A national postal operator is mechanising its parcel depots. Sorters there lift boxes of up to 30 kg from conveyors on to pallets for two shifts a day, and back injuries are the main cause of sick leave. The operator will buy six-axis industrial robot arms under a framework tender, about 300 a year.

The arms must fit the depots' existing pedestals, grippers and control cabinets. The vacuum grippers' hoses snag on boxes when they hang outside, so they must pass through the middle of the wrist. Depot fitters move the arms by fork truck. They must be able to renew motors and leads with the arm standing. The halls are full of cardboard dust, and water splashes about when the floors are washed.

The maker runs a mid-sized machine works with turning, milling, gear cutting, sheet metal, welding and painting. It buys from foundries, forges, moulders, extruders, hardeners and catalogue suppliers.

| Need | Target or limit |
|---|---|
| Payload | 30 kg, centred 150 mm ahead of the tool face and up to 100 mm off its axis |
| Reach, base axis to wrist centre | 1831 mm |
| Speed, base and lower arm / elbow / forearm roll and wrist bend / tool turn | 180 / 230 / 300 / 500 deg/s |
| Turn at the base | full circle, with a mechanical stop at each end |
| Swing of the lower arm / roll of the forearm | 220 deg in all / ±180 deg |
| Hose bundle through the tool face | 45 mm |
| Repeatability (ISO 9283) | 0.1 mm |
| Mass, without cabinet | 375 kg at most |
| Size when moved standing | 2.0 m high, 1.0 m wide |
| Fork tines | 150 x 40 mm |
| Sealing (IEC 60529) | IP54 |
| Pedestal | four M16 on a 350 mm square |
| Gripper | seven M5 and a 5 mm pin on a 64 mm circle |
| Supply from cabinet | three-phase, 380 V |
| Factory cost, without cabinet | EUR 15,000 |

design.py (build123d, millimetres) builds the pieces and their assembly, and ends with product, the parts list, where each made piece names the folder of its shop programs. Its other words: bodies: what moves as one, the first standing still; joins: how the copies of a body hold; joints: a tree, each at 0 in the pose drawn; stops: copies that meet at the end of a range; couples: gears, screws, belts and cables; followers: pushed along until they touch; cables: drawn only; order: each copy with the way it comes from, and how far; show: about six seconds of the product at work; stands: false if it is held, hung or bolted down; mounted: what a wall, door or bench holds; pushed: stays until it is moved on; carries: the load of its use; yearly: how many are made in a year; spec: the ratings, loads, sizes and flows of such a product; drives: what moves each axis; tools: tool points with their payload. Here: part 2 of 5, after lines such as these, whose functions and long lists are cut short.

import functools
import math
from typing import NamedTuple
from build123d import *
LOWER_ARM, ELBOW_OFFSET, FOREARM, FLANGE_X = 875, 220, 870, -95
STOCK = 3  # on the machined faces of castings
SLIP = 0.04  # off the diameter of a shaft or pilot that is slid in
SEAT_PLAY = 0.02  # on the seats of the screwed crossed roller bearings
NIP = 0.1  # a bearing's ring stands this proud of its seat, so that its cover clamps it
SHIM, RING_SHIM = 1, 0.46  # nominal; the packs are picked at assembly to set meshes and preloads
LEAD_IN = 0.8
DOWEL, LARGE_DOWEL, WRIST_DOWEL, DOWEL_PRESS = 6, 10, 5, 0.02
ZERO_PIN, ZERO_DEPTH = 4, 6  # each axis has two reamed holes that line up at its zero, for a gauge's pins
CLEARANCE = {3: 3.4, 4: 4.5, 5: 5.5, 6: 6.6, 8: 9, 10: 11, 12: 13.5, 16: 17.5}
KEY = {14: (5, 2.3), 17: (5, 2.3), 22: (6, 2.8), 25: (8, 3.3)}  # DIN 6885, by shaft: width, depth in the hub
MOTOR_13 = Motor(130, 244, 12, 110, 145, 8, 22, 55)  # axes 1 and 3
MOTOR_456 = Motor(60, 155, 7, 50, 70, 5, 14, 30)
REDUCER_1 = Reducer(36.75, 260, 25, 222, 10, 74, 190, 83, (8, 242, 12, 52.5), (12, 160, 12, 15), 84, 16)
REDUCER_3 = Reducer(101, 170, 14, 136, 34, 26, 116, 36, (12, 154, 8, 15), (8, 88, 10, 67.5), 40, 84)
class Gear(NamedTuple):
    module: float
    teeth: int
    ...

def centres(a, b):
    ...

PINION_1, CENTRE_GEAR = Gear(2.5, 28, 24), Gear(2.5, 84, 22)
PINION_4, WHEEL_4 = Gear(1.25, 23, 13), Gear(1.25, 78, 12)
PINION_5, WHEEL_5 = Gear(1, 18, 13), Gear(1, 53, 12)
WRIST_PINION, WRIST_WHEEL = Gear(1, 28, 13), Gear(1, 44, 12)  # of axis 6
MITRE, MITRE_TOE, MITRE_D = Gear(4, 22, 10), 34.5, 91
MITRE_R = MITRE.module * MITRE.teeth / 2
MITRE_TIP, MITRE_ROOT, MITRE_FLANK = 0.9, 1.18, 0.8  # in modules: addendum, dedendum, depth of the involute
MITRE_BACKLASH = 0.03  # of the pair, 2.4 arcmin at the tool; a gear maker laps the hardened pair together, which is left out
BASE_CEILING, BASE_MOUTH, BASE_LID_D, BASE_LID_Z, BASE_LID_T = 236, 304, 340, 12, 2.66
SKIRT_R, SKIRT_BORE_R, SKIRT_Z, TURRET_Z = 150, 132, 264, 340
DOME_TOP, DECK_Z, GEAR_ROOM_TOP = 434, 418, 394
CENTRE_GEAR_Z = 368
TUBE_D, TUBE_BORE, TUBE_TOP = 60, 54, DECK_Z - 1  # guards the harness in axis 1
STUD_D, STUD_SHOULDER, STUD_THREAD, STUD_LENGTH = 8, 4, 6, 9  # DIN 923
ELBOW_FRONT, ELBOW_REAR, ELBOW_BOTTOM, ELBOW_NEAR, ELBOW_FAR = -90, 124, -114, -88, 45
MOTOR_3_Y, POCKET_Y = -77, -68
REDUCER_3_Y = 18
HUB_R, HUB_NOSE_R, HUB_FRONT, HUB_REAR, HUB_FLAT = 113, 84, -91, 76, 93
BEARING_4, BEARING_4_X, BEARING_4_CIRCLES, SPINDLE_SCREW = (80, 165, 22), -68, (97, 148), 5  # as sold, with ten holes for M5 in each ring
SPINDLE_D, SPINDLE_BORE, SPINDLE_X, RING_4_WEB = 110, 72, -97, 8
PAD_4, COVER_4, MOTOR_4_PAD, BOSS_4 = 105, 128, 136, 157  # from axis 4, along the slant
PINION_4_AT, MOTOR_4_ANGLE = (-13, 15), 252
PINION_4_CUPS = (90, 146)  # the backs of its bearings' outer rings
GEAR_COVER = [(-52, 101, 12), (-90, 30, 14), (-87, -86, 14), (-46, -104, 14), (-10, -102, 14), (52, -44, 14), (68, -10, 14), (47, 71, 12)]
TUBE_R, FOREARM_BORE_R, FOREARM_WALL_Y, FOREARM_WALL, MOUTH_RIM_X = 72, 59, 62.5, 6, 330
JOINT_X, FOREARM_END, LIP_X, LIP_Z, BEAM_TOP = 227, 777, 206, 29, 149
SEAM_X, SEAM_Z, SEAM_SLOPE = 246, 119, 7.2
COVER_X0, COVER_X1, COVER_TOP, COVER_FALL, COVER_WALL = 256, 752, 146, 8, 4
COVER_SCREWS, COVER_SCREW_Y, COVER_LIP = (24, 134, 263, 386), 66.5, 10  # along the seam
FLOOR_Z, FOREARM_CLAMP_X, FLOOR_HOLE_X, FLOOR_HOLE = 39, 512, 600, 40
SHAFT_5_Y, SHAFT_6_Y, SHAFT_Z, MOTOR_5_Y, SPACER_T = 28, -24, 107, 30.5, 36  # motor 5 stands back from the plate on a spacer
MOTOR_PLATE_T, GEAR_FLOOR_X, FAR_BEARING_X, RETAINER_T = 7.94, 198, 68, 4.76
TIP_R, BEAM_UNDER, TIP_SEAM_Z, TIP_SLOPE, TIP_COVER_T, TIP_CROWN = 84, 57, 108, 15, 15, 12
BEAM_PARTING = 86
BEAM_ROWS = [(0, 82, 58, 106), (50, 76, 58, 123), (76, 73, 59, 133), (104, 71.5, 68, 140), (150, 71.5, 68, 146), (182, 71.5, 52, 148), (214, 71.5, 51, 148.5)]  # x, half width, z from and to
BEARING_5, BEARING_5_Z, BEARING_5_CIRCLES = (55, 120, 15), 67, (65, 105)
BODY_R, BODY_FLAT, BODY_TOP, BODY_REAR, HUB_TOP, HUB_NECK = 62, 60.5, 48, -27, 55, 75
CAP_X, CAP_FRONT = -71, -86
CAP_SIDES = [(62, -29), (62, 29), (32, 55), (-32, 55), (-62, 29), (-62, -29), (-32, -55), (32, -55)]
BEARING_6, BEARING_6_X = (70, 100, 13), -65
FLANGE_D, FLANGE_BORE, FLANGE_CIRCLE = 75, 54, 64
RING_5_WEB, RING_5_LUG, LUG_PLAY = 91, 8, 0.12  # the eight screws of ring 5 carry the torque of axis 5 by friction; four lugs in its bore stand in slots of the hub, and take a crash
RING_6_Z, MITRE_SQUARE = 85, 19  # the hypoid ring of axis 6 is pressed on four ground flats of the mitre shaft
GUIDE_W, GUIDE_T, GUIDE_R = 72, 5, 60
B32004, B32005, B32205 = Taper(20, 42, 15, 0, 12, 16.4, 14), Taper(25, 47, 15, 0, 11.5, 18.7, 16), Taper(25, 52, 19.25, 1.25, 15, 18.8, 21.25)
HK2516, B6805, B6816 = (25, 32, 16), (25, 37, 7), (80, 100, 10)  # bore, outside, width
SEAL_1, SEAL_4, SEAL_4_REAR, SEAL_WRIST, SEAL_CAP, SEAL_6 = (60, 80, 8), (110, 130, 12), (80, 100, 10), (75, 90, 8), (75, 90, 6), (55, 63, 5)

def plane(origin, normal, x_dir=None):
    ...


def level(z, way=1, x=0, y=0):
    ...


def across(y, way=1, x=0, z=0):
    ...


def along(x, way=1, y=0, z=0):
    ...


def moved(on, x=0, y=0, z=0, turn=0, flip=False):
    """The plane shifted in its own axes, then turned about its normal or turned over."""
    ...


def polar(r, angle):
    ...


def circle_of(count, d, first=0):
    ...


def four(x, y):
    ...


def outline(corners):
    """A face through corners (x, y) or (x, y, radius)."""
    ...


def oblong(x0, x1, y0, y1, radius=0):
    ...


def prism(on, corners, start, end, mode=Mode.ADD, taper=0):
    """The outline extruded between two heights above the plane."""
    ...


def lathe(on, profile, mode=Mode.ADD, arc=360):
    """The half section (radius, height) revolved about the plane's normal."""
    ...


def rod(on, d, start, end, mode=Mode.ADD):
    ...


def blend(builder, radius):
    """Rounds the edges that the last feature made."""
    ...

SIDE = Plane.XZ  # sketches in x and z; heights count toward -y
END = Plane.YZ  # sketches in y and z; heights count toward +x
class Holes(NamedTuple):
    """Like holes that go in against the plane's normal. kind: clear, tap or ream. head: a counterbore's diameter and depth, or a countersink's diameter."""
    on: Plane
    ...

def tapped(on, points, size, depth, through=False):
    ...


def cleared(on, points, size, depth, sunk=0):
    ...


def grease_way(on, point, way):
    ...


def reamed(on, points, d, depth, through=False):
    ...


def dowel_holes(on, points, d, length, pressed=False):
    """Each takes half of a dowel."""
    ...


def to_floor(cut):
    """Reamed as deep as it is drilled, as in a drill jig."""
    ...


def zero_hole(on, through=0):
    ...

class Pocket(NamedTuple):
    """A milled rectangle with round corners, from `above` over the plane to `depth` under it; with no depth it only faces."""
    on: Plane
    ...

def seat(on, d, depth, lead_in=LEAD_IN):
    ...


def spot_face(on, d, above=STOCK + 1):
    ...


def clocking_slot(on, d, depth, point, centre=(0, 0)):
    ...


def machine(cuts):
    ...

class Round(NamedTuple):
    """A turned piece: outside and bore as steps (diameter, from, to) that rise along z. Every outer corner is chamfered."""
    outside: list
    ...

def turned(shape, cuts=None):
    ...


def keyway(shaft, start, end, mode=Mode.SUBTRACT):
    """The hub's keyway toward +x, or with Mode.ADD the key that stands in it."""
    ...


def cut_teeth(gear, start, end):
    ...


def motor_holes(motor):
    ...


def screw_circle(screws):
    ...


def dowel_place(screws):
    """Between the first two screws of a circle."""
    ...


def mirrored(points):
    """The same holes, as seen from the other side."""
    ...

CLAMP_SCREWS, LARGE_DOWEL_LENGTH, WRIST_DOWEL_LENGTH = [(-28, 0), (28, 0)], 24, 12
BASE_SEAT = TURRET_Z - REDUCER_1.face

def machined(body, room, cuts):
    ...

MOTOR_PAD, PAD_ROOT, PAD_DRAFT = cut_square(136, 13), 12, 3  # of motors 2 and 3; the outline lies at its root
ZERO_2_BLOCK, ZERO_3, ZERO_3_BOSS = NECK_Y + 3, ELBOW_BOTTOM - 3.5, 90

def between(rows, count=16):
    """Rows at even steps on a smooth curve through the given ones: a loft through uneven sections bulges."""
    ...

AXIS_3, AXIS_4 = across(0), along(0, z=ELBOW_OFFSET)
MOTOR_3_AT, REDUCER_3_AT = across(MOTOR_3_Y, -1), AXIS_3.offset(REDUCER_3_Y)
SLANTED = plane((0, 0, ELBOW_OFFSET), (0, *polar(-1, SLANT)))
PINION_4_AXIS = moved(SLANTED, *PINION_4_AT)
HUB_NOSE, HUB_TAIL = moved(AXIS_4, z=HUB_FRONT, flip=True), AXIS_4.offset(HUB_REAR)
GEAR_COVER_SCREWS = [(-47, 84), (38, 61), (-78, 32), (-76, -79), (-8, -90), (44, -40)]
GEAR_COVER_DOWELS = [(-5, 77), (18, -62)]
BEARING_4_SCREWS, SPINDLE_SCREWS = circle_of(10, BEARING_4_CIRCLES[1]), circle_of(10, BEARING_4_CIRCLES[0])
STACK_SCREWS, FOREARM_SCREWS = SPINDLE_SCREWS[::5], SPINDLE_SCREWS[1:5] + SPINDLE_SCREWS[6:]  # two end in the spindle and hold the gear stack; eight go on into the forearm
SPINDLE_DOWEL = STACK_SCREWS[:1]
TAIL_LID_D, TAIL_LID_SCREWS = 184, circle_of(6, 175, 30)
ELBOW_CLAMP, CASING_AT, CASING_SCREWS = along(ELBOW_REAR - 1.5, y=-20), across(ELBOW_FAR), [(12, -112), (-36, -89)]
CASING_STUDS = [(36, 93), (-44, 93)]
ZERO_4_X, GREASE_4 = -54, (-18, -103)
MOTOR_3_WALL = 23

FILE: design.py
ELBOW_CUTS = {
    "arm face": Pocket(across(ELBOW_FAR, z=-10), 220, 210, 60),
    "flange room": seat(across(ELBOW_FAR), REDUCER_3.flange_d + 1, ELBOW_FAR - REDUCER_3_Y, 0.4),
    "reducer seat": seat(REDUCER_3_AT, REDUCER_3.body_d, 14),
    "reducer threads": tapped(REDUCER_3_AT, screw_circle(REDUCER_3.case_screws), 8, 19),
    "reducer dowel": dowel_holes(REDUCER_3_AT, dowel_place(REDUCER_3.case_screws), LARGE_DOWEL, LARGE_DOWEL_LENGTH),
    "casing threads": tapped(CASING_AT, CASING_SCREWS, 5, 8),
    "casing stud threads": tapped(CASING_AT, CASING_STUDS, STUD_THREAD, STUD_LENGTH),
    "zero hole 3": zero_hole(across(38, z=ZERO_3), 38)._replace(head=(ZERO_PIN + 1,)),
    "zero hole 4": zero_hole(level(ELBOW_OFFSET + HUB_R - 1, x=ZERO_4_X))._replace(head=(ZERO_PIN + 1,)),
    "motor face": Pocket(MOTOR_3_AT, 140, 140, 8),
    "motor seat": seat(MOTOR_3_AT, MOTOR_13.pilot, MOTOR_3_WALL),
    "motor threads": tapped(MOTOR_3_AT, motor_holes(MOTOR_13), 8, 16),
    "nose face": spot_face(HUB_NOSE, 2 * HUB_NOSE_R + 8),
    "seal seat": seat(HUB_NOSE, SEAL_4[1], SEAL_4[2] + 1),
    "bearing threads": tapped(HUB_NOSE, BEARING_4_SCREWS, 5, BEARING_4_X - HUB_FRONT + STOCK, True),
    "tail face": spot_face(HUB_TAIL, TAIL_LID_D + 10, 12),
    "bearing seat": seat(HUB_TAIL, BEARING_4[1] + SEAT_PLAY, HUB_REAR - BEARING_4_X),
    "tail threads": tapped(HUB_TAIL, TAIL_LID_SCREWS, 4, 10),
    "cover face": Pocket(moved(SLANTED, -5, 10, PAD_4), 200, 232, 8, above=22),
    "pinion seat": seat(PINION_4_AXIS.offset(PAD_4), B32205.outside, PAD_4 - PINION_4_CUPS[0]),
    "pinion way": seat(PINION_4_AXIS.offset(PINION_4_CUPS[0]), 40, 16, 0),
    "cover threads": tapped(SLANTED.offset(PAD_4), GEAR_COVER_SCREWS, 5, 12),
    "cover dowels": reamed(SLANTED.offset(PAD_4), GEAR_COVER_DOWELS, DOWEL - DOWEL_PRESS, 8.2),
    "accessory threads": tapped(along(ELBOW_FRONT, -1, -15), [(0, -41), (0, 0), (0, 41)], 6, 10)._replace(head=(7.2,)),
    "clamp seat": Pocket(ELBOW_CLAMP, 84, 24, 7),
    "clamp threads": tapped(ELBOW_CLAMP, CLAMP_SCREWS, 5, 11),
    "grease 3 in": grease_way(level(ELBOW_BOTTOM + 0.5, -1), (0, 38), 44),
    "grease 3 out": grease_way(plane((90, -38, 104), (60, 0, 56), (0, 1, 0)), (0, 0), 68),
    "grease 4 in": grease_way(CASING_AT, GREASE_4, 15),
    "grease 4 out": grease_way(level(ELBOW_OFFSET + HUB_R + 10), (18, 0), 42),
}
ELBOW_SIDE = [(ELBOW_FRONT, ELBOW_BOTTOM, 52), (ELBOW_REAR, ELBOW_BOTTOM, 52), (ELBOW_REAR, 68, 40), (HUB_REAR - 8, 128, 20), (HUB_REAR - 8, 200), (ELBOW_FRONT + 8, 200), (ELBOW_FRONT + 8, 135, 20), (ELBOW_FRONT, 110, 20)]


@functools.cache
def elbow_body():
    with BuildPart() as body:
        for y in (ELBOW_FAR, ELBOW_NEAR):
            prism(SIDE, ELBOW_SIDE, 0, -y, taper=1)
        fillet(body.faces().sort_by(Axis.Y)[0].edges(), 3)
        fillet(body.faces().sort_by(Axis.Y)[-1].edges(), 3)
        prism(SLANTED, oblong(-150, 150, -107, 150), PAD_4 - 2, PAD_4 + 60, Mode.SUBTRACT)  # the cutter runs out in this cast step
        prism(SIDE, [(ELBOW_FRONT + 10, ELBOW_BOTTOM + 10, 42), (ELBOW_REAR - 10, ELBOW_BOTTOM + 10, 42), (ELBOW_REAR - 10, 60, 20), (ELBOW_REAR - 26, 76, 12), (ELBOW_FRONT + 10, 76, 12)], -POCKET_Y, -ELBOW_NEAR + 1, Mode.SUBTRACT, taper=-2)  # motor 3's pocket
        blend(body, 3)
        prism(MOTOR_3_AT, MOTOR_PAD, -PAD_ROOT, STOCK, taper=PAD_DRAFT)
        lathe(AXIS_3, [(0, ELBOW_FAR), (-ELBOW_FRONT - 4, ELBOW_FAR), (-ELBOW_FRONT - 5, ELBOW_FAR + STOCK), (0, ELBOW_FAR + STOCK)])
        with BuildPart(mode=Mode.PRIVATE) as hub:
            lathe(AXIS_4, [(0, HUB_FRONT - STOCK), (HUB_NOSE_R, HUB_FRONT - STOCK), (HUB_NOSE_R, HUB_FRONT + 6), (HUB_R, -22, 90), (HUB_R, 34, 120), (HUB_R - 12, HUB_REAR, 8), (TAIL_LID_D / 2, HUB_REAR), (TAIL_LID_D / 2, HUB_REAR + STOCK), (0, HUB_REAR + STOCK)])
            prism(SIDE, oblong(-100, 100, 100, 340), -HUB_FLAT, -HUB_R - 1, Mode.SUBTRACT)  # flat that clears the lower arm
            prism(SIDE, oblong(-100, 100, 100, 140), -ELBOW_FAR, -HUB_R - 1, Mode.SUBTRACT)  # room for the loop casing
            prism(SLANTED, oblong(-100, 100, -100, 100), PAD_4, HUB_R + 1, Mode.SUBTRACT)
        add(hub.part)
        loft([SLANTED.offset(30) * outline([(x, min(y, 80), r) for x, y, r in GEAR_COVER]), SLANTED.offset(PAD_4 + STOCK - 0.5) * outline(GEAR_COVER)])  # housing of axis 4's pinion
        for x0, x1, half, top in ((-8, 44, 20, HUB_R + 10), (ZERO_4_X - 8, ZERO_4_X + 8, 8, HUB_R - 1)):  # equipment pad, and zero mark of axis 4
            for y in (-half, half):
                prism(SIDE, oblong(x0, x1, ELBOW_OFFSET + 88, ELBOW_OFFSET + top, 3), 0, y, taper=1.5)
        prism(SIDE, oblong(-46, 10, ELBOW_BOTTOM - 9, ELBOW_BOTTOM + 6, 3), 0, -38, taper=2)  # zero mark of axis 3
    return body.part


@functools.cache
def elbow_room():
    case_r, pilot_r, seat_r, back = REDUCER_3.body_d / 2, MOTOR_13.pilot / 2, BEARING_4[1] / 2, REDUCER_3_Y - REDUCER_3.pilot
    with BuildPart() as room:
        lathe(AXIS_3, [(0, ELBOW_NEAR - 20), (pilot_r - STOCK, ELBOW_NEAR - 20), (pilot_r - STOCK, MOTOR_3_Y + MOTOR_3_WALL), (case_r + 5, MOTOR_3_Y + MOTOR_3_WALL, 4), (case_r + 5, back - 2, 4), (case_r + 2, back + 4), (case_r + 2, REDUCER_3_Y - 13), (case_r - STOCK, REDUCER_3_Y - 13),
                       (case_r - STOCK, REDUCER_3_Y + STOCK), (REDUCER_3.flange_d / 2 - 2, REDUCER_3_Y + STOCK), (REDUCER_3.flange_d / 2 - 2, ELBOW_FAR + 25), (0, ELBOW_FAR + 25)])
        lathe(AXIS_4, [(0, HUB_FRONT - 25), (SEAL_4[1] / 2 - 4, HUB_FRONT - 25), (SEAL_4[1] / 2 - 4, BEARING_4_X + STOCK), (seat_r - STOCK, BEARING_4_X + STOCK), (seat_r - STOCK, BEARING_4_X + 22), (seat_r + 2, BEARING_4_X + 26), (seat_r + 2, HUB_REAR - 22),
                       (seat_r - STOCK, HUB_REAR - 16), (seat_r - STOCK, HUB_REAR + 25), (0, HUB_REAR + 25)])
        prism(Plane.XY, oblong(-36, 52, -52, 32, 14), 95, ELBOW_OFFSET)  # sump under the hypoid ring
        for x, z, r in ((87, -69, 21), (89, 61, 18)):  # hollows in the rear corners
            lathe(across(0, 1, x, z), [(0, POCKET_Y + 14), (r - 3, POCKET_Y + 14, 8), (r, ELBOW_FAR + 10), (0, ELBOW_FAR + 10)])
        prism(SIDE, oblong(91, 106, -66, 58), -ELBOW_FAR - 10, -POCKET_Y - 18, taper=1)
    return room.part


def make_elbow():
    return machined(elbow_body(), elbow_room(), ELBOW_CUTS)


# The gear cover of axis 4 stands on z = 0, with the pinion's axis at PINION_4_AT.
COVER_4_T, MOTOR_4_XY = COVER_4 - PAD_4, tuple(a + b for a, b in zip(PINION_4_AT, polar(centres(PINION_4, WHEEL_4), MOTOR_4_ANGLE)))
COVER_MOTOR, COVER_BOSS = level(MOTOR_4_PAD - PAD_4, 1, *MOTOR_4_XY), level(0, 1, *PINION_4_AT)
GEAR_ROOM_4 = 18
GEAR_COVER_CUTS = {
    "joint face": Pocket(level(0, -1, -11, 0), 200, 250, 26),
    "bearing seat": seat(level(GEAR_ROOM_4, -1, *PINION_4_AT), B32205.outside, PINION_4_CUPS[1] - PAD_4 - GEAR_ROOM_4),
    "screw room": seat(level(PINION_4_CUPS[1] - PAD_4, -1, *PINION_4_AT), 38, 6, 0),
    "dowel hole": reamed(level(0, -1), mirrored(GEAR_COVER_DOWELS[:1]), DOWEL, 9),
    "dowel slot": clocking_slot(level(0, -1), DOWEL, 9, *mirrored(GEAR_COVER_DOWELS[::-1])),
    "motor face": Pocket(moved(COVER_MOTOR, y=-3.5), 68, 68, 6.4, above=BOSS_4 - MOTOR_4_PAD),
    "motor seat": seat(COVER_MOTOR, MOTOR_456.pilot, MOTOR_4_PAD - PAD_4 - GEAR_ROOM_4 + 3),
    "motor threads": tapped(COVER_MOTOR, motor_holes(MOTOR_456), 5, MOTOR_4_PAD - PAD_4 + STOCK, True),
    "screw holes": cleared(level(COVER_4_T), GEAR_COVER_SCREWS, 5, COVER_4_T + STOCK, 8),
}


@functools.cache
def gear_cover_body():
    high = BOSS_4 - PAD_4
    with BuildPart() as body:
        prism(Plane.XY, GEAR_COVER, -STOCK, 7, taper=1)
        prism(Plane.XY, [(x * 0.985, y * 0.985, r) for x, y, r in GEAR_COVER], 7, COVER_4_T, taper=3)
        fillet(body.faces().sort_by(Axis.Z)[-1].edges(), 2)
        lathe(COVER_BOSS, [(0, COVER_4_T - 1), (39, COVER_4_T - 1), (31, high, 3), (0, high)])
        blend(body, 4)
        for angle in (104, 192, 322):  # ribs
            loft([moved(COVER_BOSS, z=z, turn=angle) * outline(oblong(20, end, -half, half)) for z, end, half in ((COVER_4_T - 1, 66, 4.5), (high - 1, 30, 3.5))])
        prism(COVER_MOTOR, oblong(-33, 33, -33, 33, 5), COVER_4 - MOTOR_4_PAD - 1, STOCK, taper=3)
    return body.part


@functools.cache
def gear_cover_room():
    with BuildPart() as room:
        for on, r in ((COVER_BOSS, WHEEL_4.tip_d / 2 + 2.5), (level(0, 1, *MOTOR_4_XY), PINION_4.tip_d / 2 + 6)):
            lathe(on, [(0, -STOCK), (r + 1, -STOCK), (r, GEAR_ROOM_4, 2), (0, GEAR_ROOM_4)])
    return room.part


def make_gear_cover():
    return machined(gear_cover_body(), gear_cover_room(), GEAR_COVER_CUTS)


# ---------------------------------------------------------------- forearm

SEAM = Plane((SEAM_X, 0, SEAM_Z), x_dir=(polar(1, SEAM_SLOPE)[0], 0, -polar(1, SEAM_SLOPE)[1]), z_dir=(polar(1, SEAM_SLOPE)[1], 0, polar(1, SEAM_SLOPE)[0]))
SEAM_LENGTH = (COVER_X1 - SEAM_X) / math.cos(math.radians(SEAM_SLOPE))
COVER_HOLES = [(x, y * COVER_SCREW_Y) for x in COVER_SCREWS for y in (-1, 1)]
JOINT = along(JOINT_X)
JOINT_TOP_SCREWS, JOINT_LOW_SCREWS, JOINT_DOWELS = [(y, 136) for y in (-57, 57)], [(y, 35) for y in (-66, 66)], [(y, 120) for y in (-65, 65)]  # the low screws' driver passes beside the wrist body
# The motor plate shuts the wrist's grease room: six screws draw it on to sealant, on a milled land all round the motors' opening
PLATE_HALF, PLATE_LOW, PLATE_HIGH, PLATE_CORNER, PLATE_PLAY = 67, 32, 114, 20, 0.3
OPENING_HALF, OPENING_LOW, OPENING_HIGH, OPENING_END = 61.5, 41, 102.5, SEAM_X + 21
MOTOR_PLATE = oblong(-PLATE_HALF, PLATE_HALF, PLATE_LOW, PLATE_HIGH, PLATE_CORNER)
MOTOR_PLATE_SCREWS, MOTOR_PLATE_DOWELS, PLATE_DOWEL = [(y, 108.5) for y in (-46, 0, 46)] + [(y, 37) for y in (-42, 0, 42)], [(y, 109) for y in (-30, 30)], 4
PLATE_FLOOR, FOREARM_CLAMP = along(JOINT_X + MOTOR_PLATE_T + 0.1, -1), moved(level(FLOOR_Z, x=FOREARM_CLAMP_X), turn=90)
FOREARM_CUTS = {
    "joint face": Pocket(along(JOINT_X, -1, z=90), 190, 170, 26),
    "plate recess": Pocket(along(JOINT_X, -1, z=(PLATE_LOW + PLATE_HIGH) / 2), 2 * (PLATE_HALF + PLATE_PLAY), PLATE_HIGH - PLATE_LOW + 2 * PLATE_PLAY, PLATE_CORNER + PLATE_PLAY, MOTOR_PLATE_T + 0.1, 1),
    "motors' opening": Pocket(moved(PLATE_FLOOR, y=-(OPENING_LOW + OPENING_HIGH) / 2), 2 * OPENING_HALF, OPENING_HIGH - OPENING_LOW, 6.5, OPENING_END - PLATE_FLOOR.origin.X, 1),
    "plate threads": tapped(PLATE_FLOOR, mirrored(MOTOR_PLATE_SCREWS), 4, 10),
    "plate dowels": reamed(PLATE_FLOOR, mirrored(MOTOR_PLATE_DOWELS), PLATE_DOWEL - DOWEL_PRESS, 6.2),
    "top holes": cleared(along(JOINT_X, -1), mirrored(JOINT_TOP_SCREWS), 8, SEAM_X - JOINT_X),
    "low threads": tapped(along(JOINT_X, -1), mirrored(JOINT_LOW_SCREWS), 6, 17),
    "dowel hole": reamed(along(JOINT_X, -1), mirrored(JOINT_DOWELS[1:]), DOWEL, 9),
    "dowel slot": clocking_slot(along(JOINT_X, -1), DOWEL, 9, *mirrored(JOINT_DOWELS)),
    "rear face": spot_face(along(FOREARM_END), 180),
    "spindle seat": seat(along(FOREARM_END), SPINDLE_D, FOREARM_END - FOREARM - SPINDLE_X),
    "spindle threads": tapped(along(FOREARM + SPINDLE_X), FOREARM_SCREWS, SPINDLE_SCREW, 17),
    "spindle's dowel slot": clocking_slot(along(FOREARM + SPINDLE_X), DOWEL, 9, *SPINDLE_DOWEL),
    "zero hole": zero_hole(level(TUBE_R + 6, x=FOREARM_END - 8)),
    "seam face": Pocket(moved(SEAM, SEAM_LENGTH / 2 + 1), SEAM_LENGTH - 4, 170, 8),
    "cover threads": tapped(SEAM, COVER_HOLES, 4, 9),
    "clamp threads": tapped(FOREARM_CLAMP, CLAMP_SCREWS, 5, FLOOR_Z - LIP_Z, True),
}


def tube_section(r, top, corner):
    return [(-r, -r, r - 0.5), (r, -r, r - 0.5), (r, top, corner), (-r, top, corner)]


@functools.cache
def forearm_body():
    with BuildPart() as body:
        prism(END, tube_section(TUBE_R, BEAM_TOP, 18), JOINT_X - STOCK, COVER_X1 + 3)
        prism(SIDE, [(SEAM_X, BEAM_TOP + 1), (SEAM_X, SEAM_Z - 1), (SEAM_X + 8, SEAM_Z - 2), (SEAM_X + 9, SEAM_Z + STOCK - 1), (COVER_X1 - 4, SEAM_Z + STOCK - (COVER_X1 - 4 - SEAM_X) * math.tan(math.radians(SEAM_SLOPE))), (COVER_X1 - 3, 53), (COVER_X1 + 4, 52), (COVER_X1 + 4, BEAM_TOP + 1)], -80, 80, Mode.SUBTRACT)
        prism(SIDE, [(JOINT_X - 9, LIP_Z), (276, LIP_Z, 10), (311, -24, 60), (313, -80), (JOINT_X - 9, -80)], -80, 80, Mode.SUBTRACT)  # slanted mouth
        blend(body, 4)
        lathe(along(0), [(0, COVER_X1 + 2), (TUBE_R + 1, COVER_X1 + 2), (TUBE_R + 6, COVER_X1 + 9, 4), (TUBE_R + 6, FOREARM_END + STOCK), (0, FOREARM_END + STOCK)])
        for y in (-9, 9):  # pointer lug
            prism(SIDE, oblong(718, 760, -TUBE_R - 13, -TUBE_R + 4, 3), 0, y, taper=2)
            prism(SIDE, oblong(736, 742, -TUBE_R - 16, -TUBE_R - 1), 0.8 * y, 2 * y, Mode.SUBTRACT, taper=-3)  # witness groove
    return body.part

@functools.cache
def forearm_room():
    with BuildPart() as room:
        prism(END, tube_section(FOREARM_BORE_R, LIP_Z + 1, 3), 262, COVER_X1 - 6)  # hose passage
        prism(END, tube_section(TUBE_R - FOREARM_WALL, LIP_Z + 1, 3), MOUTH_RIM_X, COVER_X1 - 6)  # its wall thins behind the mouth's rim
        prism(Plane.XY, oblong(SEAM_X + 16, COVER_X1 - 8, -FOREARM_WALL_Y, FOREARM_WALL_Y, 4), FLOOR_Z, BEAM_TOP + 15)  # motor room
        prism(SIDE, [(270, FLOOR_Z), (680, FLOOR_Z), (680, 47), (270, 99)], FOREARM_WALL - TUBE_R, TUBE_R - FOREARM_WALL)
        prism(END, oblong(STOCK - OPENING_HALF, OPENING_HALF - STOCK, OPENING_LOW + STOCK, OPENING_HIGH - STOCK, 4), JOINT_X - 25, OPENING_END + 3)
        rod(level(0, x=FLOOR_HOLE_X), FLOOR_HOLE, LIP_Z - 5, FLOOR_Z + 5)  # for the motors' leads
        rod(along(0), SPINDLE_BORE, COVER_X1 - 10, FOREARM_END + 25)
    return room.part


def make_forearm():
    return machined(forearm_body(), forearm_room(), FOREARM_CUTS)


# The forearm's cover stands on the seam, x along it.
COVER_CUTS = {
    "seam face": Pocket(level(0, -1, SEAM_LENGTH / 2), SEAM_LENGTH + 60, 190, 26),
    "screw holes": cleared(level(COVER_LIP), COVER_HOLES, 4, COVER_LIP + STOCK),
}


def cover_side(wall):
    """Nearly level on top, and swept down to the seam at the rear."""
    corners = [(COVER_X0 - 20, 40), (COVER_X1 + 20, 20), (COVER_X1 + 20, 52 - wall), (COVER_X1 - 2, 62 - wall), (692 - wall, 78 - wall, 70), (668 - wall, COVER_TOP - COVER_FALL - wall, 14), (COVER_X0 - 20, COVER_TOP - wall)]
    return [((p := SEAM.to_local_coords(Vector(x, 0, z))).X, p.Z, *r) for x, z, *r in corners]


def cover_ends(wall):
    """Sections with round upper corners; the hollow follows them, so that the wall keeps its thickness there."""
    half = TUBE_R + 0.5 - wall
    return [Plane(SEAM.location.inverse() * END.location).offset(x) * outline(oblong(-half, half, 0, top - 0.2 - wall, 14 - wall)) for x, top in ((COVER_X0 - 20, COVER_TOP), (COVER_X1 + 20, COVER_TOP - 1.24 * COVER_FALL))]


@functools.cache
def forearm_cover_body():
    with BuildPart() as body:
        prism(Plane.XY, oblong(COVER_X0 - SEAM_X, SEAM_LENGTH - 2, -TUBE_R, TUBE_R, 5), -STOCK, 100, taper=1)
        prism(SIDE, cover_side(0), -80, 80, Mode.INTERSECT)
        loft(cover_ends(0), mode=Mode.INTERSECT)
        for x, y in COVER_HOLES:  # slots for the screws
            out = math.copysign(12, y)
            prism(Plane.XY, oblong(x - 5, x + 5, min(y - out * 0.4, y + out), max(y - out * 0.4, y + out), 4.5), COVER_LIP, 100, Mode.SUBTRACT, taper=-1)
    return body.part


@functools.cache
def forearm_cover_room():
    with BuildPart() as room:
        inner = TUBE_R - COVER_WALL - 0.5
        prism(Plane.XY, oblong(COVER_X0 - SEAM_X + COVER_WALL + 1, SEAM_LENGTH - 34, -inner, inner, 5), -STOCK, 100, taper=1.5)
        prism(SIDE, cover_side(COVER_WALL + 1.5), -80, 80, Mode.INTERSECT)
        loft(cover_ends(COVER_WALL + 0.5), mode=Mode.INTERSECT)
        for x, y in COVER_HOLES:  # bosses behind the slots
            out = math.copysign(14, y)
            prism(Plane.XY, oblong(x - 9, x + 9, min(y - out * 0.6, y + out), max(y - out * 0.6, y + out), 7), -STOCK - 1, 100, Mode.SUBTRACT, taper=-1.5)
    return room.part


def make_forearm_cover():
    return machined(forearm_cover_body(), forearm_cover_room(), COVER_CUTS)


# ---------------------------------------------------------------- wrist

TIP_SEAM = Plane((0, 0, TIP_SEAM_Z), x_dir=(polar(1, TIP_SLOPE)[0], 0, polar(1, TIP_SLOPE)[1]), z_dir=(-polar(1, TIP_SLOPE)[1], 0, polar(1, TIP_SLOPE)[0]))
TIP_SCREWS, TIP_LIP = [polar(TIP_R - 6, a) for a in (0, 123, 237)], 6
SHAFTS, GEAR_ROOM_Y = [(SHAFT_5_Y, SHAFT_Z), (SHAFT_6_Y, SHAFT_Z)], (SHAFT_5_Y + SHAFT_6_Y) / 2
RETAINER_SCREWS = [(GEAR_ROOM_Y + y, SHAFT_Z + z) for y, z in four(43, 20) + [(0, 17), (0, -17)]]
RETAINER_X, BEAM_WALL_X = GEAR_FLOOR_X, 158  # the retainer lies on the gear room's floor, so that shims and not its screws set the bearings' preload
THRUST_X = RETAINER_X - 2 * B32004.width - SHIM  # the pairs of taper roller bearings that take the pinions' thrust
ZERO_5 = BEAM_UNDER + 12
BEARING_5_SCREWS, HUB_SCREWS = (circle_of(8, circle, 22.5) for circle in BEARING_5_CIRCLES[::-1])
BEAM_CUTS = {
    "joint face": Pocket(along(JOINT_X, z=90), 190, 170, 26),
    "gear room": Pocket(along(JOINT_X, 1, GEAR_ROOM_Y, 94.5), 102, 78, 8, JOINT_X - GEAR_FLOOR_X, 1),
    "wheel room": seat(along(JOINT_X, 1, *SHAFTS[0]), WHEEL_5.tip_d + 3, 22, 0),
    **{f"holder room {k}": seat(along(JOINT_X, 1, *at), 66, 12, 0) for k, at in enumerate(SHAFTS, 5)},  # for the boring head's holder
    "shaft bores": Holes(along(BEAM_WALL_X), SHAFTS, HK2516[1] - 0.03, BEAM_WALL_X - FAR_BEARING_X),  # R6, as a drawn cup needs in light metal
    "cup ways": Holes(along(GEAR_FLOOR_X), SHAFTS, HK2516[1] + 1, GEAR_FLOOR_X - BEAM_WALL_X + 1),
    "pinion ways": Holes(along(FAR_BEARING_X), SHAFTS, HK2516[0] + 1, FAR_BEARING_X - 50),
    **{f"bearing seat {k}": seat(along(GEAR_FLOOR_X, 1, *at), B32004.outside, GEAR_FLOOR_X - THRUST_X, 0.5) for k, at in enumerate(SHAFTS, 5)},
    "retainer threads": tapped(along(GEAR_FLOOR_X), RETAINER_SCREWS, 5, 13),
    "top threads": tapped(JOINT, JOINT_TOP_SCREWS, 8, 19),
    "dowel holes": reamed(JOINT, JOINT_DOWELS, DOWEL - DOWEL_PRESS, 8.2),
    "low holes": cleared(along(LIP_X, -1), mirrored(JOINT_LOW_SCREWS), 6, JOINT_X - LIP_X + STOCK)._replace(head=(10.5, 1)),
    "bearing seat": seat(level(BEARING_5_Z + 12), BEARING_5[1] + SEAT_PLAY, 12),
    "seal seat": seat(level(BEARING_5_Z), SEAL_WRIST[1], SEAL_WRIST[2] + 0.5, 0.5),
    "bearing threads": tapped(level(BEARING_5_Z), BEARING_5_SCREWS, 5, BEARING_5_Z - BEAM_UNDER, True),
    "cover seat": spot_face(TIP_SEAM, 2 * TIP_R + 8, 14),
    "cover threads": tapped(TIP_SEAM, TIP_SCREWS, 4, 9),
    "zero hole": zero_hole(along(-TIP_R - 1.4, -1, z=ZERO_5)),
    "grease in": grease_way(across(TUBE_R - 0.5, x=125, z=96), (0, 0), 18),
    "grease out at the tip": grease_way(across(TIP_R + 0.4, z=90), (0, 0), 20),
    "grease out at the spur gears": grease_way(across(TUBE_R, x=213, z=96), (0, 0), 25),
}


def beam_section(x, half, low, top):
    side = [(half - 0.8, low, 12), (half, BEAM_PARTING), (half - 1.3, top, min(19, 0.8 * (top - BEAM_PARTING)))]
    return Plane.YZ.offset(x) * outline(side + [(-c[0], *c[1:]) for c in side[::-1]])


@functools.cache
def beam_body():
    with BuildPart() as body:
        lathe(Plane.XY, [(0, BEAM_UNDER), (TIP_R - 0.2, BEAM_UNDER, 9), (TIP_R + 0.4, BEAM_PARTING), (TIP_R - 0.8, BEAM_TOP), (0, BEAM_TOP)])
        split(bisect_by=TIP_SEAM.offset(STOCK), keep=Keep.BOTTOM)
        loft([beam_section(*row) for row in between(BEAM_ROWS, 20)])
        blend(body, 10)
        prism(END, [(-TUBE_R, LIP_Z), (TUBE_R, LIP_Z), (TUBE_R, BEAM_TOP, 18), (-TUBE_R, BEAM_TOP, 18)], LIP_X, JOINT_X + STOCK)
        prism(Plane.XY, oblong(-TIP_R - 2, -TIP_R + 12, -5, 5, 2), BEAM_PARTING, BEAM_UNDER, taper=2)  # zero mark of axis 5
    return body.part


@functools.cache
def beam_room():
    with BuildPart() as room:
        lathe(Plane.XY, [(0, BEAM_UNDER - 20), (SEAL_WRIST[1] / 2 - STOCK, BEAM_UNDER - 20), (SEAL_WRIST[1] / 2 - STOCK, BEARING_5_Z + STOCK), (BEARING_5[1] / 2 - STOCK, BEARING_5_Z + STOCK), (BEARING_5[1] / 2 - STOCK, BEARING_5_Z + 12), (66, BEARING_5_Z + 12), (66, 160), (0, 160)])
        prism(SIDE, [(92, 77, 6), (BEAM_WALL_X, 77, 6), (BEAM_WALL_X, 137, 6), (130, 134, 20), (92, 123, 6)], -55, 55)
        prism(END, oblong(-38, 38, 79.5, 87.5, 3), 40, 100)
    return room.part


def make_beam():
    return machined(beam_body(), beam_room(), BEAM_CUTS)


TIP_COVER_CUTS = {
    "seam face": spot_face(level(0, -1), 2 * TIP_R + 30),
    "screw holes": cleared(level(TIP_LIP), TIP_SCREWS, 4, TIP_LIP + STOCK),
}


@functools.cache
def tip_cover_body():
    with BuildPart() as body:
        lathe(Plane.XY, [(0, -STOCK), (TIP_R + 0.5, -STOCK), (TIP_R - 2, TIP_COVER_T, 4), (36, TIP_COVER_T + TIP_CROWN, 200), (0, TIP_COVER_T + TIP_CROWN)])
        for angle in (0, 123, 237):
            prism(moved(Plane.XY, turn=angle), oblong(TIP_R - 11, TIP_R + 9, -5.5, 5.5, 5), TIP_LIP, TIP_COVER_T + 8, Mode.SUBTRACT, taper=-2)
    return body.part


@functools.cache
def tip_cover_room():
    with BuildPart() as room:
        lathe(Plane.XY, [(0, -STOCK), (69, -STOCK), (68, TIP_COVER_T - 0.5, 3), (36, TIP_COVER_T + TIP_CROWN - COVER_WALL - 0.5, 190), (0, TIP_COVER_T + TIP_CROWN - COVER_WALL - 0.5)])
    return room.part


def make_tip_cover():
    return machined(tip_cover_body(), tip_cover_room(), TIP_COVER_CUTS)


CAP_SCREWS = four(50, 25) + four(31, 46)
BODY_SCREWS = [polar(54.5, a) for a in (20, 70, 120, 240, 290, 340)]
GUIDE_SCREWS = [(-29, -40), (29, -40)]
HUB_SPIGOT, HUB_DOWELS, SEAL_6_X = 99, [polar(54.5, a) for a in (95, 265)], BODY_REAR - 1.5
MITRE_ROOM = [(MITRE_D + 3, 38), (88, 35), (81, MITRE_TOE - 1)]  # diameter and floor of the steps that are milled round the mitre shaft's teeth
GEAR_WAY_X = 1 - MITRE_TOE
CHEEK_X, CHEEK_Y = -58, 57.5
GREASE_6, GREASE_BOSS_Z, CAP_FACE = (-45, -33), -59, along(CAP_X + NIP, -1)
WRIST_BODY_CUTS = {
    "cap face": Pocket(CAP_FACE, 170, 160, 26),
    "bearing seat": seat(CAP_FACE, BEARING_6[1], BEARING_6_X - CAP_X - NIP, 0.5),
    "gear way": seat(along(BEARING_6_X, -1), MITRE_D + 1.5, GEAR_WAY_X - BEARING_6_X, 0),
    "seal seat": seat(along(SEAL_6_X - SEAL_6[2], -1), SEAL_6[1], SEAL_6[2], 0.5),
    "sleeve way": seat(along(SEAL_6_X, -1), SEAL_6[0] + 2, 3, 0),
    "cap threads": tapped(CAP_FACE, CAP_SCREWS, 4, 10.5),
    "hub face": spot_face(level(BODY_TOP), 2 * BODY_R + 2, 9),
    "hub seat": seat(level(BODY_TOP), HUB_SPIGOT, 4, 0.5),
    **{f"mitre room {k}": seat(level(BODY_TOP), d, BODY_TOP - z, 0) for k, (d, z) in enumerate(MITRE_ROOM, 1)},
    "hub threads": tapped(level(BODY_TOP), BODY_SCREWS, 5, 10.5),
    "hub dowels": dowel_holes(level(BODY_TOP), HUB_DOWELS, WRIST_DOWEL, WRIST_DOWEL_LENGTH, True),
    "guide threads": tapped(along(BODY_REAR), GUIDE_SCREWS, 4, 7),
    "grease 6": grease_way(level(GREASE_BOSS_Z, -1), mirrored([GREASE_6])[0], 36),
    "grease 6 out": grease_way(across(0.9 * BODY_R, x=-43, z=-8), (0, 0), 0)._replace(depth=12, through=True),
}
BODY_CURVE = [(BODY_REAR, -70), (BODY_REAR, 29, GUIDE_R), (90, 29)]  # the hollow back, round which the hoses bend


@functools.cache
def wrist_body_body():
    with BuildPart() as body:
        prism(END, [(y * 0.9, z, 3) for y, z in CAP_SIDES], CAP_X, 0)
        lathe(Plane.XY, [(0, -2), (BODY_R - 8, -2), (BODY_R, 12, 6), (BODY_R, BODY_TOP + STOCK), (0, BODY_TOP + STOCK)])
        prism(SIDE, [(CHEEK_X, -2, 2), (-20, -2), (-20, BODY_TOP - 2), (CHEEK_X, BODY_TOP - 2, 2)], -CHEEK_Y, CHEEK_Y)  # cheeks that run into the round hub
        for side in (-1, 1):  # side pads
            prism(SIDE, oblong(-20, 20, 0, BODY_TOP - 4), side * BODY_FLAT, side * 70, Mode.SUBTRACT)
        prism(SIDE, BODY_CURVE + [(90, -70)], -70, 70, Mode.SUBTRACT)
        prism(SIDE, [(36, 28), (70, 28), (70, 32), (44, 32, 20)], -70, 70, Mode.SUBTRACT)
        prism(END, [(y, z, 3) for y, z in CAP_SIDES], CAP_X + NIP - STOCK, CAP_X + 8)
        rod(level(0, 1, *GREASE_6), 14, GREASE_BOSS_Z, -30)
        blend(body, 3)
        prism(END, oblong(-9, 9, GREASE_BOSS_Z + 1, -50, 2), CAP_X + NIP - STOCK, CAP_X + 8)  # lug under the flange
    return body.part


@functools.cache
def wrist_body_room():
    with BuildPart() as room:
        lathe(along(0), [(0, CAP_X - 22), (43, CAP_X - 22), (43, GEAR_WAY_X - STOCK), (FLANGE_BORE / 2, GEAR_WAY_X - STOCK), (FLANGE_BORE / 2, BODY_REAR + 70), (0, BODY_REAR + 70)])
        lathe(Plane.XY, [(0, MITRE_TOE + 2), (37, MITRE_TOE + 2), (44, 43), (44, BODY_TOP + 22), (0, BODY_TOP + 22)])
    return room.part


def make_wrist_body():
    return machined(wrist_body_body(), wrist_body_room(), WRIST_BODY_CUTS)


CAP_T, CAP_SEAT, CAP_LIP = CAP_X - CAP_FRONT, CAP_X - BEARING_6_X + BEARING_6[2], 1.5
CAP_CUTS = {
    "bearing seat": seat(level(0, -1), BEARING_6[1], CAP_SEAT, 0.5),
    "seal seat": seat(level(CAP_SEAT, -1), SEAL_CAP[1], CAP_T - CAP_SEAT - CAP_LIP, 0.5),
    "flange way": seat(level(CAP_T - CAP_LIP, -1), FLANGE_D + 2, CAP_LIP + 0.5, 0),
    "screw holes": cleared(level(CAP_T), CAP_SCREWS, 4, CAP_T, 4.5),
    "zero hole": zero_hole(level(CAP_T, y=-50.5)),  # lines up with the beam's hole, and with the tool flange's dowel hole
}
CAP_OUTLINE = [(y, z, 3) for y, z in CAP_SIDES]


def make_wrist_cap():
    with BuildPart() as cap:
        prism(Plane.XY, CAP_OUTLINE, 0, CAP_T)
        machine(CAP_CUTS)
    return cap.part


def make_hose_guide():
    with BuildPart() as guide:
        prism(SIDE, [(BODY_REAR, -46), (BODY_REAR, 29, GUIDE_R), (35, 29), (35, 29 - GUIDE_T), (BODY_REAR + GUIDE_T, 29 - GUIDE_T, GUIDE_R - GUIDE_T), (BODY_REAR + GUIDE_T, -46)], -GUIDE_W / 2, GUIDE_W / 2)
        rod(END, FLANGE_BORE - 2, BODY_REAR - 1, 40, Mode.SUBTRACT)
        prism(Plane.XY, oblong(BODY_REAR - 1, 23, -FLANGE_BORE / 2 + 1, FLANGE_BORE / 2 - 1, 20), 0, 40, Mode.SUBTRACT)
        add(GUIDE_HOLES.solids(), mode=Mode.SUBTRACT)
    return guide.part


GUIDE_HOLES = Holes(along(BODY_REAR + GUIDE_T), GUIDE_SCREWS, 4.8, GUIDE_T)



CABLE_TUBE = Round([(TUBE_D + 8, -5, 0), (TUBE_D + 0.08, 0, BASE_SEAT - BASE_CEILING), (TUBE_D - 0.05, BASE_SEAT - BASE_CEILING, TUBE_TOP - BASE_CEILING)], [(TUBE_BORE, -5, TUBE_TOP - BASE_CEILING)], 1)
INPUT_1_TOP, INPUT_1_PILOT, INPUT_1_BORE, CENTRE_SCREWS = TURRET_Z + REDUCER_1.input_end, 76, 66, circle_of(6, 108)
CENTRE_TEETH = CENTRE_GEAR_Z - INPUT_1_TOP, CENTRE_GEAR_Z - INPUT_1_TOP + CENTRE_GEAR.face
CENTRE_JOURNAL = GEAR_ROOM_TOP + 1 - INPUT_1_TOP
CENTRE_BLANK = Round([(124, 0, CENTRE_TEETH[0]), (CENTRE_GEAR.tip_d, *CENTRE_TEETH), (87, CENTRE_TEETH[1], CENTRE_JOURNAL), (B6816[0] + 0.015, CENTRE_JOURNAL, CENTRE_JOURNAL + B6816[2])], [(INPUT_1_PILOT, 0, 4), (INPUT_1_BORE, 4, CENTRE_JOURNAL + B6816[2])])
CENTRE_CUTS = {"screw holes": cleared(level(CENTRE_TEETH[1]), CENTRE_SCREWS, 6, CENTRE_TEETH[1], CENTRE_TEETH[1] - 20)}


class Keyed(NamedTuple):
    """A spur gear on a keyed shaft: its blank, where the teeth lie, and the height and size of its set screw."""
    gear: Gear
    shaft: int
    length: float
    teeth_from: float
    hub_d: float
    set_screw: tuple = ()

    @property
    def teeth(self):
        return self.teeth_from, self.teeth_from + self.gear.face

    @property
    def blank(self):
        steps = [(self.hub_d, 0, self.teeth[0]), (self.gear.tip_d, *self.teeth), (self.hub_d, self.teeth[1], self.length)]
        return Round([s for s in steps if s[2] > s[1]], [(self.shaft, 0, self.length)], 0.3)

    @property
    def cuts(self):
        return {"set screw thread": tapped(across(self.hub_d / 2, z=self.set_screw[0]), [(0, 0)], self.set_screw[1], (self.hub_d - self.shaft) / 2 + 1, True)} if self.set_screw else {}


KEYED_PINION_1 = Keyed(PINION_1, MOTOR_13.shaft, 62, 0, 42, (46, 8))
KEYED_PINION_4 = Keyed(PINION_4, MOTOR_456.shaft, 25, 2, 24, (19, 4))
KEYED_WRIST_PINION = Keyed(WRIST_PINION, MOTOR_456.shaft, 25, 0, 24, (19, 4))
WHEEL_4_FROM, WHEEL_4_TO = PINION_4_CUPS[0] + B32205.width, PINION_4_CUPS[1] - B32205.width - SHIM
KEYED_WHEEL_4 = Keyed(WHEEL_4, B32205.bore, WHEEL_4_TO - WHEEL_4_FROM, 0, 38)
KEYED_WRIST_WHEEL = Keyed(WRIST_WHEEL, 17, 21, 9, 26)
KEYED_WHEEL_5 = KEYED_WRIST_WHEEL._replace(gear=WHEEL_5)
# Pinion 5 is too small to be bored: its teeth stand on a neck, in which the hob runs out, ahead of a hub that runs in a bearing of its own and takes the motor's key in a slot.
PINION_5_NECK, PINION_5_JOURNAL, PINION_5_HUB_D = 15, 27.5, 28
PINION_5_HUB, PINION_5_LENGTH = PINION_5_JOURNAL + B6805[2], KEYED_WRIST_PINION.length + SPACER_T
PINION_5_BLANK = Round([(PINION_5.tip_d, 0, PINION_5_JOURNAL), (B6805[0] + 0.01, PINION_5_JOURNAL, PINION_5_HUB), (PINION_5_HUB_D, PINION_5_HUB, PINION_5_LENGTH)], chamfer=0.3)
PINION_5_CUTS = {
    "bore": reamed(level(PINION_5_LENGTH), [(0, 0)], MOTOR_456.shaft, PINION_5_LENGTH - PINION_5_HUB),
    "key slot": Pocket(along(PINION_5_HUB_D / 2, z=PINION_5_LENGTH - 10), KEY[MOTOR_456.shaft][0], 2 * (PINION_5_LENGTH - 10 - PINION_5_HUB), 2, PINION_5_HUB_D / 2 - 5, 1),
    "set screw thread": tapped(across(PINION_5_HUB_D / 2, z=PINION_5_LENGTH - 10), [(0, 0)], 4, (PINION_5_HUB_D - MOTOR_456.shaft) / 2 + 1, True),
}

SPINDLE_T = BEARING_4_X - SPINDLE_X
SPINDLE = Round([(SPINDLE_D - SLIP, 0, SPINDLE_T), (BEARING_4[0] - SLIP / 2, SPINDLE_T, SPINDLE_T + 10)], [(SPINDLE_BORE, 0, SPINDLE_T + 10)], LEAD_IN)
SPINDLE_CUTS = {
    "screw holes": cleared(level(SPINDLE_T), FOREARM_SCREWS, SPINDLE_SCREW, SPINDLE_T),
    "stack threads": tapped(level(SPINDLE_T), STACK_SCREWS, SPINDLE_SCREW, 11),
    "dowel hole": to_floor(dowel_holes(level(0, -1), SPINDLE_DOWEL, DOWEL, 16, True)),
}
TAIL_X = BEARING_4_X + BEARING_4[2] + RING_4_WEB
TAIL_TUBE = Round([(SPINDLE_D - SLIP, 0, 6), (SEAL_4_REAR[0] - SLIP, 6, HUB_REAR + 9 - TAIL_X)], [(SPINDLE_BORE, 0, HUB_REAR + 9 - TAIL_X)], 1)
TAIL_TUBE_CUTS = {"screw holes": cleared(level(0, -1), SPINDLE_SCREWS, SPINDLE_SCREW, 6)}
TAIL_LID = Round([(BEARING_4[1] - SLIP, -5, 0), (TAIL_LID_D, 0, 8)], [(SEAL_4_REAR[1], -5, SEAL_4_REAR[2] - 5), (SEAL_4_REAR[0] + 3, SEAL_4_REAR[2] - 5, 8)], LEAD_IN)
TAIL_LID_CUTS = {"screw holes": cleared(level(8), TAIL_LID_SCREWS, 4, 8)}
END_WASHER_T = 6
END_WASHER = Round([(30, 0, END_WASHER_T)], [(CLEARANCE[8], 0, END_WASHER_T)], 0.3)
END_WASHER_SINK = Holes(level(END_WASHER_T), [(0, 0)], CLEARANCE[8], END_WASHER_T, head=(18.1,))
MITRE_CUPS = BODY_TOP + SHIM + B32005.width, RING_6_Z - SHIM - B32005.width  # back to back
MITRE_SPACER_LENGTH = MITRE_CUPS[1] - MITRE_CUPS[0] - SHIM
MITRE_SPACER = Round([(31, 0, MITRE_SPACER_LENGTH)], [(B32005.bore + 0.5, 0, MITRE_SPACER_LENGTH)], 0.3)

HUB = Round([(HUB_SPIGOT - SLIP, BODY_TOP - 3, BODY_TOP), (2 * BODY_R, BODY_TOP, HUB_TOP), (HUB_NECK - SLIP, HUB_TOP, BEARING_5_Z), (BEARING_5[0] - SLIP / 2, BEARING_5_Z, RING_5_WEB)],
            [(MITRE_D + 3, BODY_TOP - 3, BODY_TOP), (B32005.outside, BODY_TOP, MITRE_CUPS[0]), (40, *MITRE_CUPS), (B32005.outside, MITRE_CUPS[1], RING_5_WEB)])
RING_5_Z = BEARING_5_Z + BEARING_5[2]
HUB_SLOTS = {f"slot {k + 1}": Pocket(moved(moved(level(RING_5_WEB), turn=90 * k), (BEARING_5[0] + B32005.outside) / 4), 14, RING_5_LUG, 3.2, RING_5_WEB - RING_5_Z, 1) for k in range(4)}
HUB_DOWEL_SLOTS = {f"dowel slot {k}": clocking_slot(level(HUB_TOP), WRIST_DOWEL, HUB_TOP - BODY_TOP + 0.5, at) for k, at in enumerate(HUB_DOWELS, 1)}
HUB_CUTS = {
    "screw holes": Holes(level(HUB_TOP), BODY_SCREWS, CLEARANCE[5], HUB_TOP - BODY_TOP, head=(11.4,)),
    "ring threads": tapped(level(BEARING_5_Z), HUB_SCREWS, 5, 13),
}

# The flange and its gear lie along their own z, which counts from the wrist's centre outward.
FLANGE_FACE, FLANGE_BEARING = -FLANGE_X, -BEARING_6_X
FLANGE_SCREWS, TOOL_HOLES = circle_of(8, FLANGE_CIRCLE - 1, 22.5), circle_of(8, FLANGE_CIRCLE, 270)  # tool face: seven M5 and a 5 H7 dowel on 64
FLANGE_DOWELS, FLANGE_BACK = circle_of(2, FLANGE_CIRCLE - 2), level(FLANGE_BEARING + 3.2, -1)
FLANGE = Round([(BEARING_6[0] - SLIP / 2, FLANGE_BEARING + 3.2, FLANGE_BEARING + BEARING_6[2]), (FLANGE_D - SLIP, FLANGE_BEARING + BEARING_6[2], FLANGE_FACE)], [(FLANGE_BORE, FLANGE_BEARING + 3.2, FLANGE_FACE)], 0.4)
FLANGE_CUTS = {
    "screw holes": cleared(level(FLANGE_FACE), FLANGE_SCREWS, 4, FLANGE_FACE - FLANGE_BEARING - 3.2, 4.5),
    "tool threads": tapped(level(FLANGE_FACE), TOOL_HOLES[1:], 5, 9),
    "tool dowel": reamed(level(FLANGE_FACE), TOOL_HOLES[:1], 5, 7),
    **{f"dowel slot {k}": clocking_slot(FLANGE_BACK, WRIST_DOWEL, WRIST_DOWEL_LENGTH / 2 + 1, at) for k, at in enumerate(FLANGE_DOWELS, 1)},  # the bearing centres flange and gear
}
TIP_CONE = math.tan(math.radians(45) + math.atan(MITRE_TIP * MITRE.module / (MITRE_R * math.sqrt(2))))  # radius by height
MITRE_FACE = [(MITRE_TOE * TIP_CONE, MITRE_TOE), (MITRE_D / 2, MITRE_D / 2 / TIP_CONE)]
SLEEVE_D, SLEEVE_BORE, SLEEVE_END, GEAR_SHOULDER = SEAL_6[0] - SLIP, 50, 0.3 - BODY_REAR, FLANGE_BEARING - RING_SHIM  # the sleeve runs in the rear lip seal
FLANGE_GEAR_OUTSIDE = [(SLEEVE_D / 2 - 0.8, SLEEVE_END), (SLEEVE_D / 2, SLEEVE_END + 0.8), (SLEEVE_D / 2, MITRE_TOE), *MITRE_FACE, (MITRE_D / 2, MITRE_D / 2), (42, MITRE_D - 42), (42, FLANGE_BEARING - 2), (39, FLANGE_BEARING - 2), (39, GEAR_SHOULDER),
                       ((BEARING_6[0] - SLIP / 2) / 2, GEAR_SHOULDER), ((BEARING_6[0] - SLIP / 2) / 2, FLANGE_BEARING + 2.6), (BEARING_6[0] / 2 - 0.4, FLANGE_BEARING + 3)]
FLANGE_GEAR_BORE = [(SLEEVE_BORE / 2, SLEEVE_END), (SLEEVE_BORE / 2, FLANGE_BEARING - 2), (FLANGE_BORE / 2, FLANGE_BEARING + 3)]
FLANGE_GEAR_CUTS = {
    "flange threads": tapped(level(FLANGE_BEARING + 3), FLANGE_SCREWS, 4, 9),
    "flange dowels": dowel_holes(level(FLANGE_BEARING + 3), FLANGE_DOWELS, WRIST_DOWEL, WRIST_DOWEL_LENGTH, True),
}
PINION_4_HEAD, PINION_5_HEAD, PINION_6_HEAD, RING_GAP = 10.2, 12.2, 8.7, 0.3  # radii of the hypoid pinions, over their teeth
RING_6_TOP, RING_5_TOP = (SHAFT_Z - head - RING_GAP for head in (PINION_6_HEAD, PINION_5_HEAD))
RING_6_HUB = RING_6_TOP + 2
MITRE_SHAFT_TOP, MITRE_FLATS_FROM, MITRE_JOURNAL = RING_6_HUB - 0.5, RING_6_Z - 0.7, B32005.bore - 0.01
MITRE_SHAFT_OUTSIDE = [*MITRE_FACE, (MITRE_D / 2, BODY_TOP - 1), (16, BODY_TOP - 1), (16, BODY_TOP), (MITRE_JOURNAL / 2, BODY_TOP), (MITRE_JOURNAL / 2, MITRE_SHAFT_TOP - 0.5), (MITRE_JOURNAL / 2 - 0.5, MITRE_SHAFT_TOP)]
MITRE_SHAFT_CUTS = {"end thread": tapped(level(MITRE_SHAFT_TOP), [(0, 0)], 8, 16), "tooling holes": cleared(level(MITRE_TOE, -1), circle_of(3, 43), 6, BODY_TOP - MITRE_TOE)}


def make_cable_tube():
    return turned(CABLE_TUBE)


def make_centre_gear():
    with BuildPart() as gear:
        lathe(Plane.XY, CENTRE_BLANK.profile())
        machine(CENTRE_CUTS)
        cut_teeth(CENTRE_GEAR, *CENTRE_TEETH)
    return gear.part


def keyed_gear(keyed):
    with BuildPart() as gear:
        lathe(Plane.XY, keyed.blank.profile())
        keyway(keyed.shaft, 0, keyed.length)
        machine(keyed.cuts)
        cut_teeth(keyed.gear, *keyed.teeth)
    return gear.part


def make_pinion_1():
    return keyed_gear(KEYED_PINION_1)


def make_pinion_4():
    return keyed_gear(KEYED_PINION_4)


def make_wheel_4():
    return keyed_gear(KEYED_WHEEL_4)


def make_pinion_5():
    with BuildPart() as gear:
        lathe(Plane.XY, PINION_5_BLANK.profile())
        lathe(Plane.XY, oblong(PINION_5_NECK / 2, PINION_5_HUB_D, PINION_5.face, PINION_5_JOURNAL), Mode.SUBTRACT)
        machine(PINION_5_CUTS)
        cut_teeth(PINION_5, 0, PINION_5.face)
    return gear.part


def make_wheel_5():
    return keyed_gear(KEYED_WHEEL_5)


def make_wrist_pinion():
    return keyed_gear(KEYED_WRIST_PINION)


def make_wrist_wheel():
    return keyed_gear(KEYED_WRIST_WHEEL)


def make_spindle():
    return turned(SPINDLE, SPINDLE_CUTS)


def make_tail_tube():
    return turned(TAIL_TUBE, TAIL_TUBE_CUTS)


def make_tail_lid():
    return turned(TAIL_LID, TAIL_LID_CUTS)


def make_end_washer():
    return turned(END_WASHER, {"countersink": END_WASHER_SINK})


def make_mitre_spacer():
    return turned(MITRE_SPACER)


def make_wrist_hub():
    return turned(HUB, HUB_CUTS | HUB_SLOTS | HUB_DOWEL_SLOTS)

def make_tool_flange():
    return turned(FLANGE, FLANGE_CUTS)


def mitre_gap():
    """Half a tooth gap on the back cone: the involute as (height over the pitch cone, half width), and the depth of the round root."""
    teeth = MITRE.teeth * math.sqrt(2)
    r, angle = MITRE.module * teeth / 2, math.radians(20)
    points = []
    for k in range(6):
        radius = r + MITRE.module * (-MITRE_FLANK + (MITRE_FLANK + 1.2) * k / 5)
        pressure = math.acos(r * math.cos(angle) / radius)
        half = (math.pi * MITRE.module + MITRE_BACKLASH) / 4 / r + math.tan(pressure) - pressure - math.tan(angle) + angle
        points.append((radius * math.cos(half) - r, radius * math.sin(half)))
    return points, -MITRE_ROOT * MITRE.module


def cut_mitre_teeth():
    """Straight bevel teeth whose cone has its apex at the origin; a gap lies toward +x."""
    side, root = mitre_gap()
    with BuildSketch() as gap:
        with BuildLine():
            Spline(*side)
            Spline(*mirrored(side))
            ThreePointArc(side[0], (root, 0), mirrored(side)[0])
            Line(side[-1], mirrored(side)[-1])
        make_face()
    sections = [Plane((MITRE_R * f, 0, MITRE_R * f), x_dir=(1, 0, -1), z_dir=(1, 0, 1)) * gap.sketch.face().transform_geometry(Matrix([[f, 0, 0, 0], [0, f, 0, 0], [0, 0, f, 0], [0, 0, 0, 1]])) for f in (0.7, 1.2)]
    cutter = Solid.make_loft([s.outer_wire() for s in sections], ruled=True)
    add([cutter.rotate(Axis.Z, 360 * k / MITRE.teeth) for k in range(MITRE.teeth)], mode=Mode.SUBTRACT)


def make_flange_gear():
    with BuildPart() as gear:
        lathe(Plane.XY, FLANGE_GEAR_OUTSIDE + FLANGE_GEAR_BORE[::-1])
        machine(FLANGE_GEAR_CUTS)
        cut_mitre_teeth()
    return gear.part


def make_mitre_shaft():
    with BuildPart() as gear:
        lathe(Plane.XY, [(0, MITRE_TOE), *MITRE_SHAFT_OUTSIDE, (0, MITRE_SHAFT_TOP)])
        machine(MITRE_SHAFT_CUTS)
        for turn in range(0, 360, 90):
            prism(moved(Plane.XY, turn=turn), oblong(MITRE_SQUARE / 2, MITRE_SQUARE, -MITRE_SQUARE, MITRE_SQUARE), MITRE_FLATS_FROM, MITRE_SHAFT_TOP, Mode.SUBTRACT)
        cut_mitre_teeth()
    return gear.part


# ---------------------------------------------------------------- plate and sheet

class Flat(NamedTuple):
    """A blank of one thickness: its outline, the windows and round holes that are cut with it, and what is machined after."""
    corners: list
    thickness: float
    windows: list = []
    rounds: list = []  # diameter, points
    cuts: dict = {}
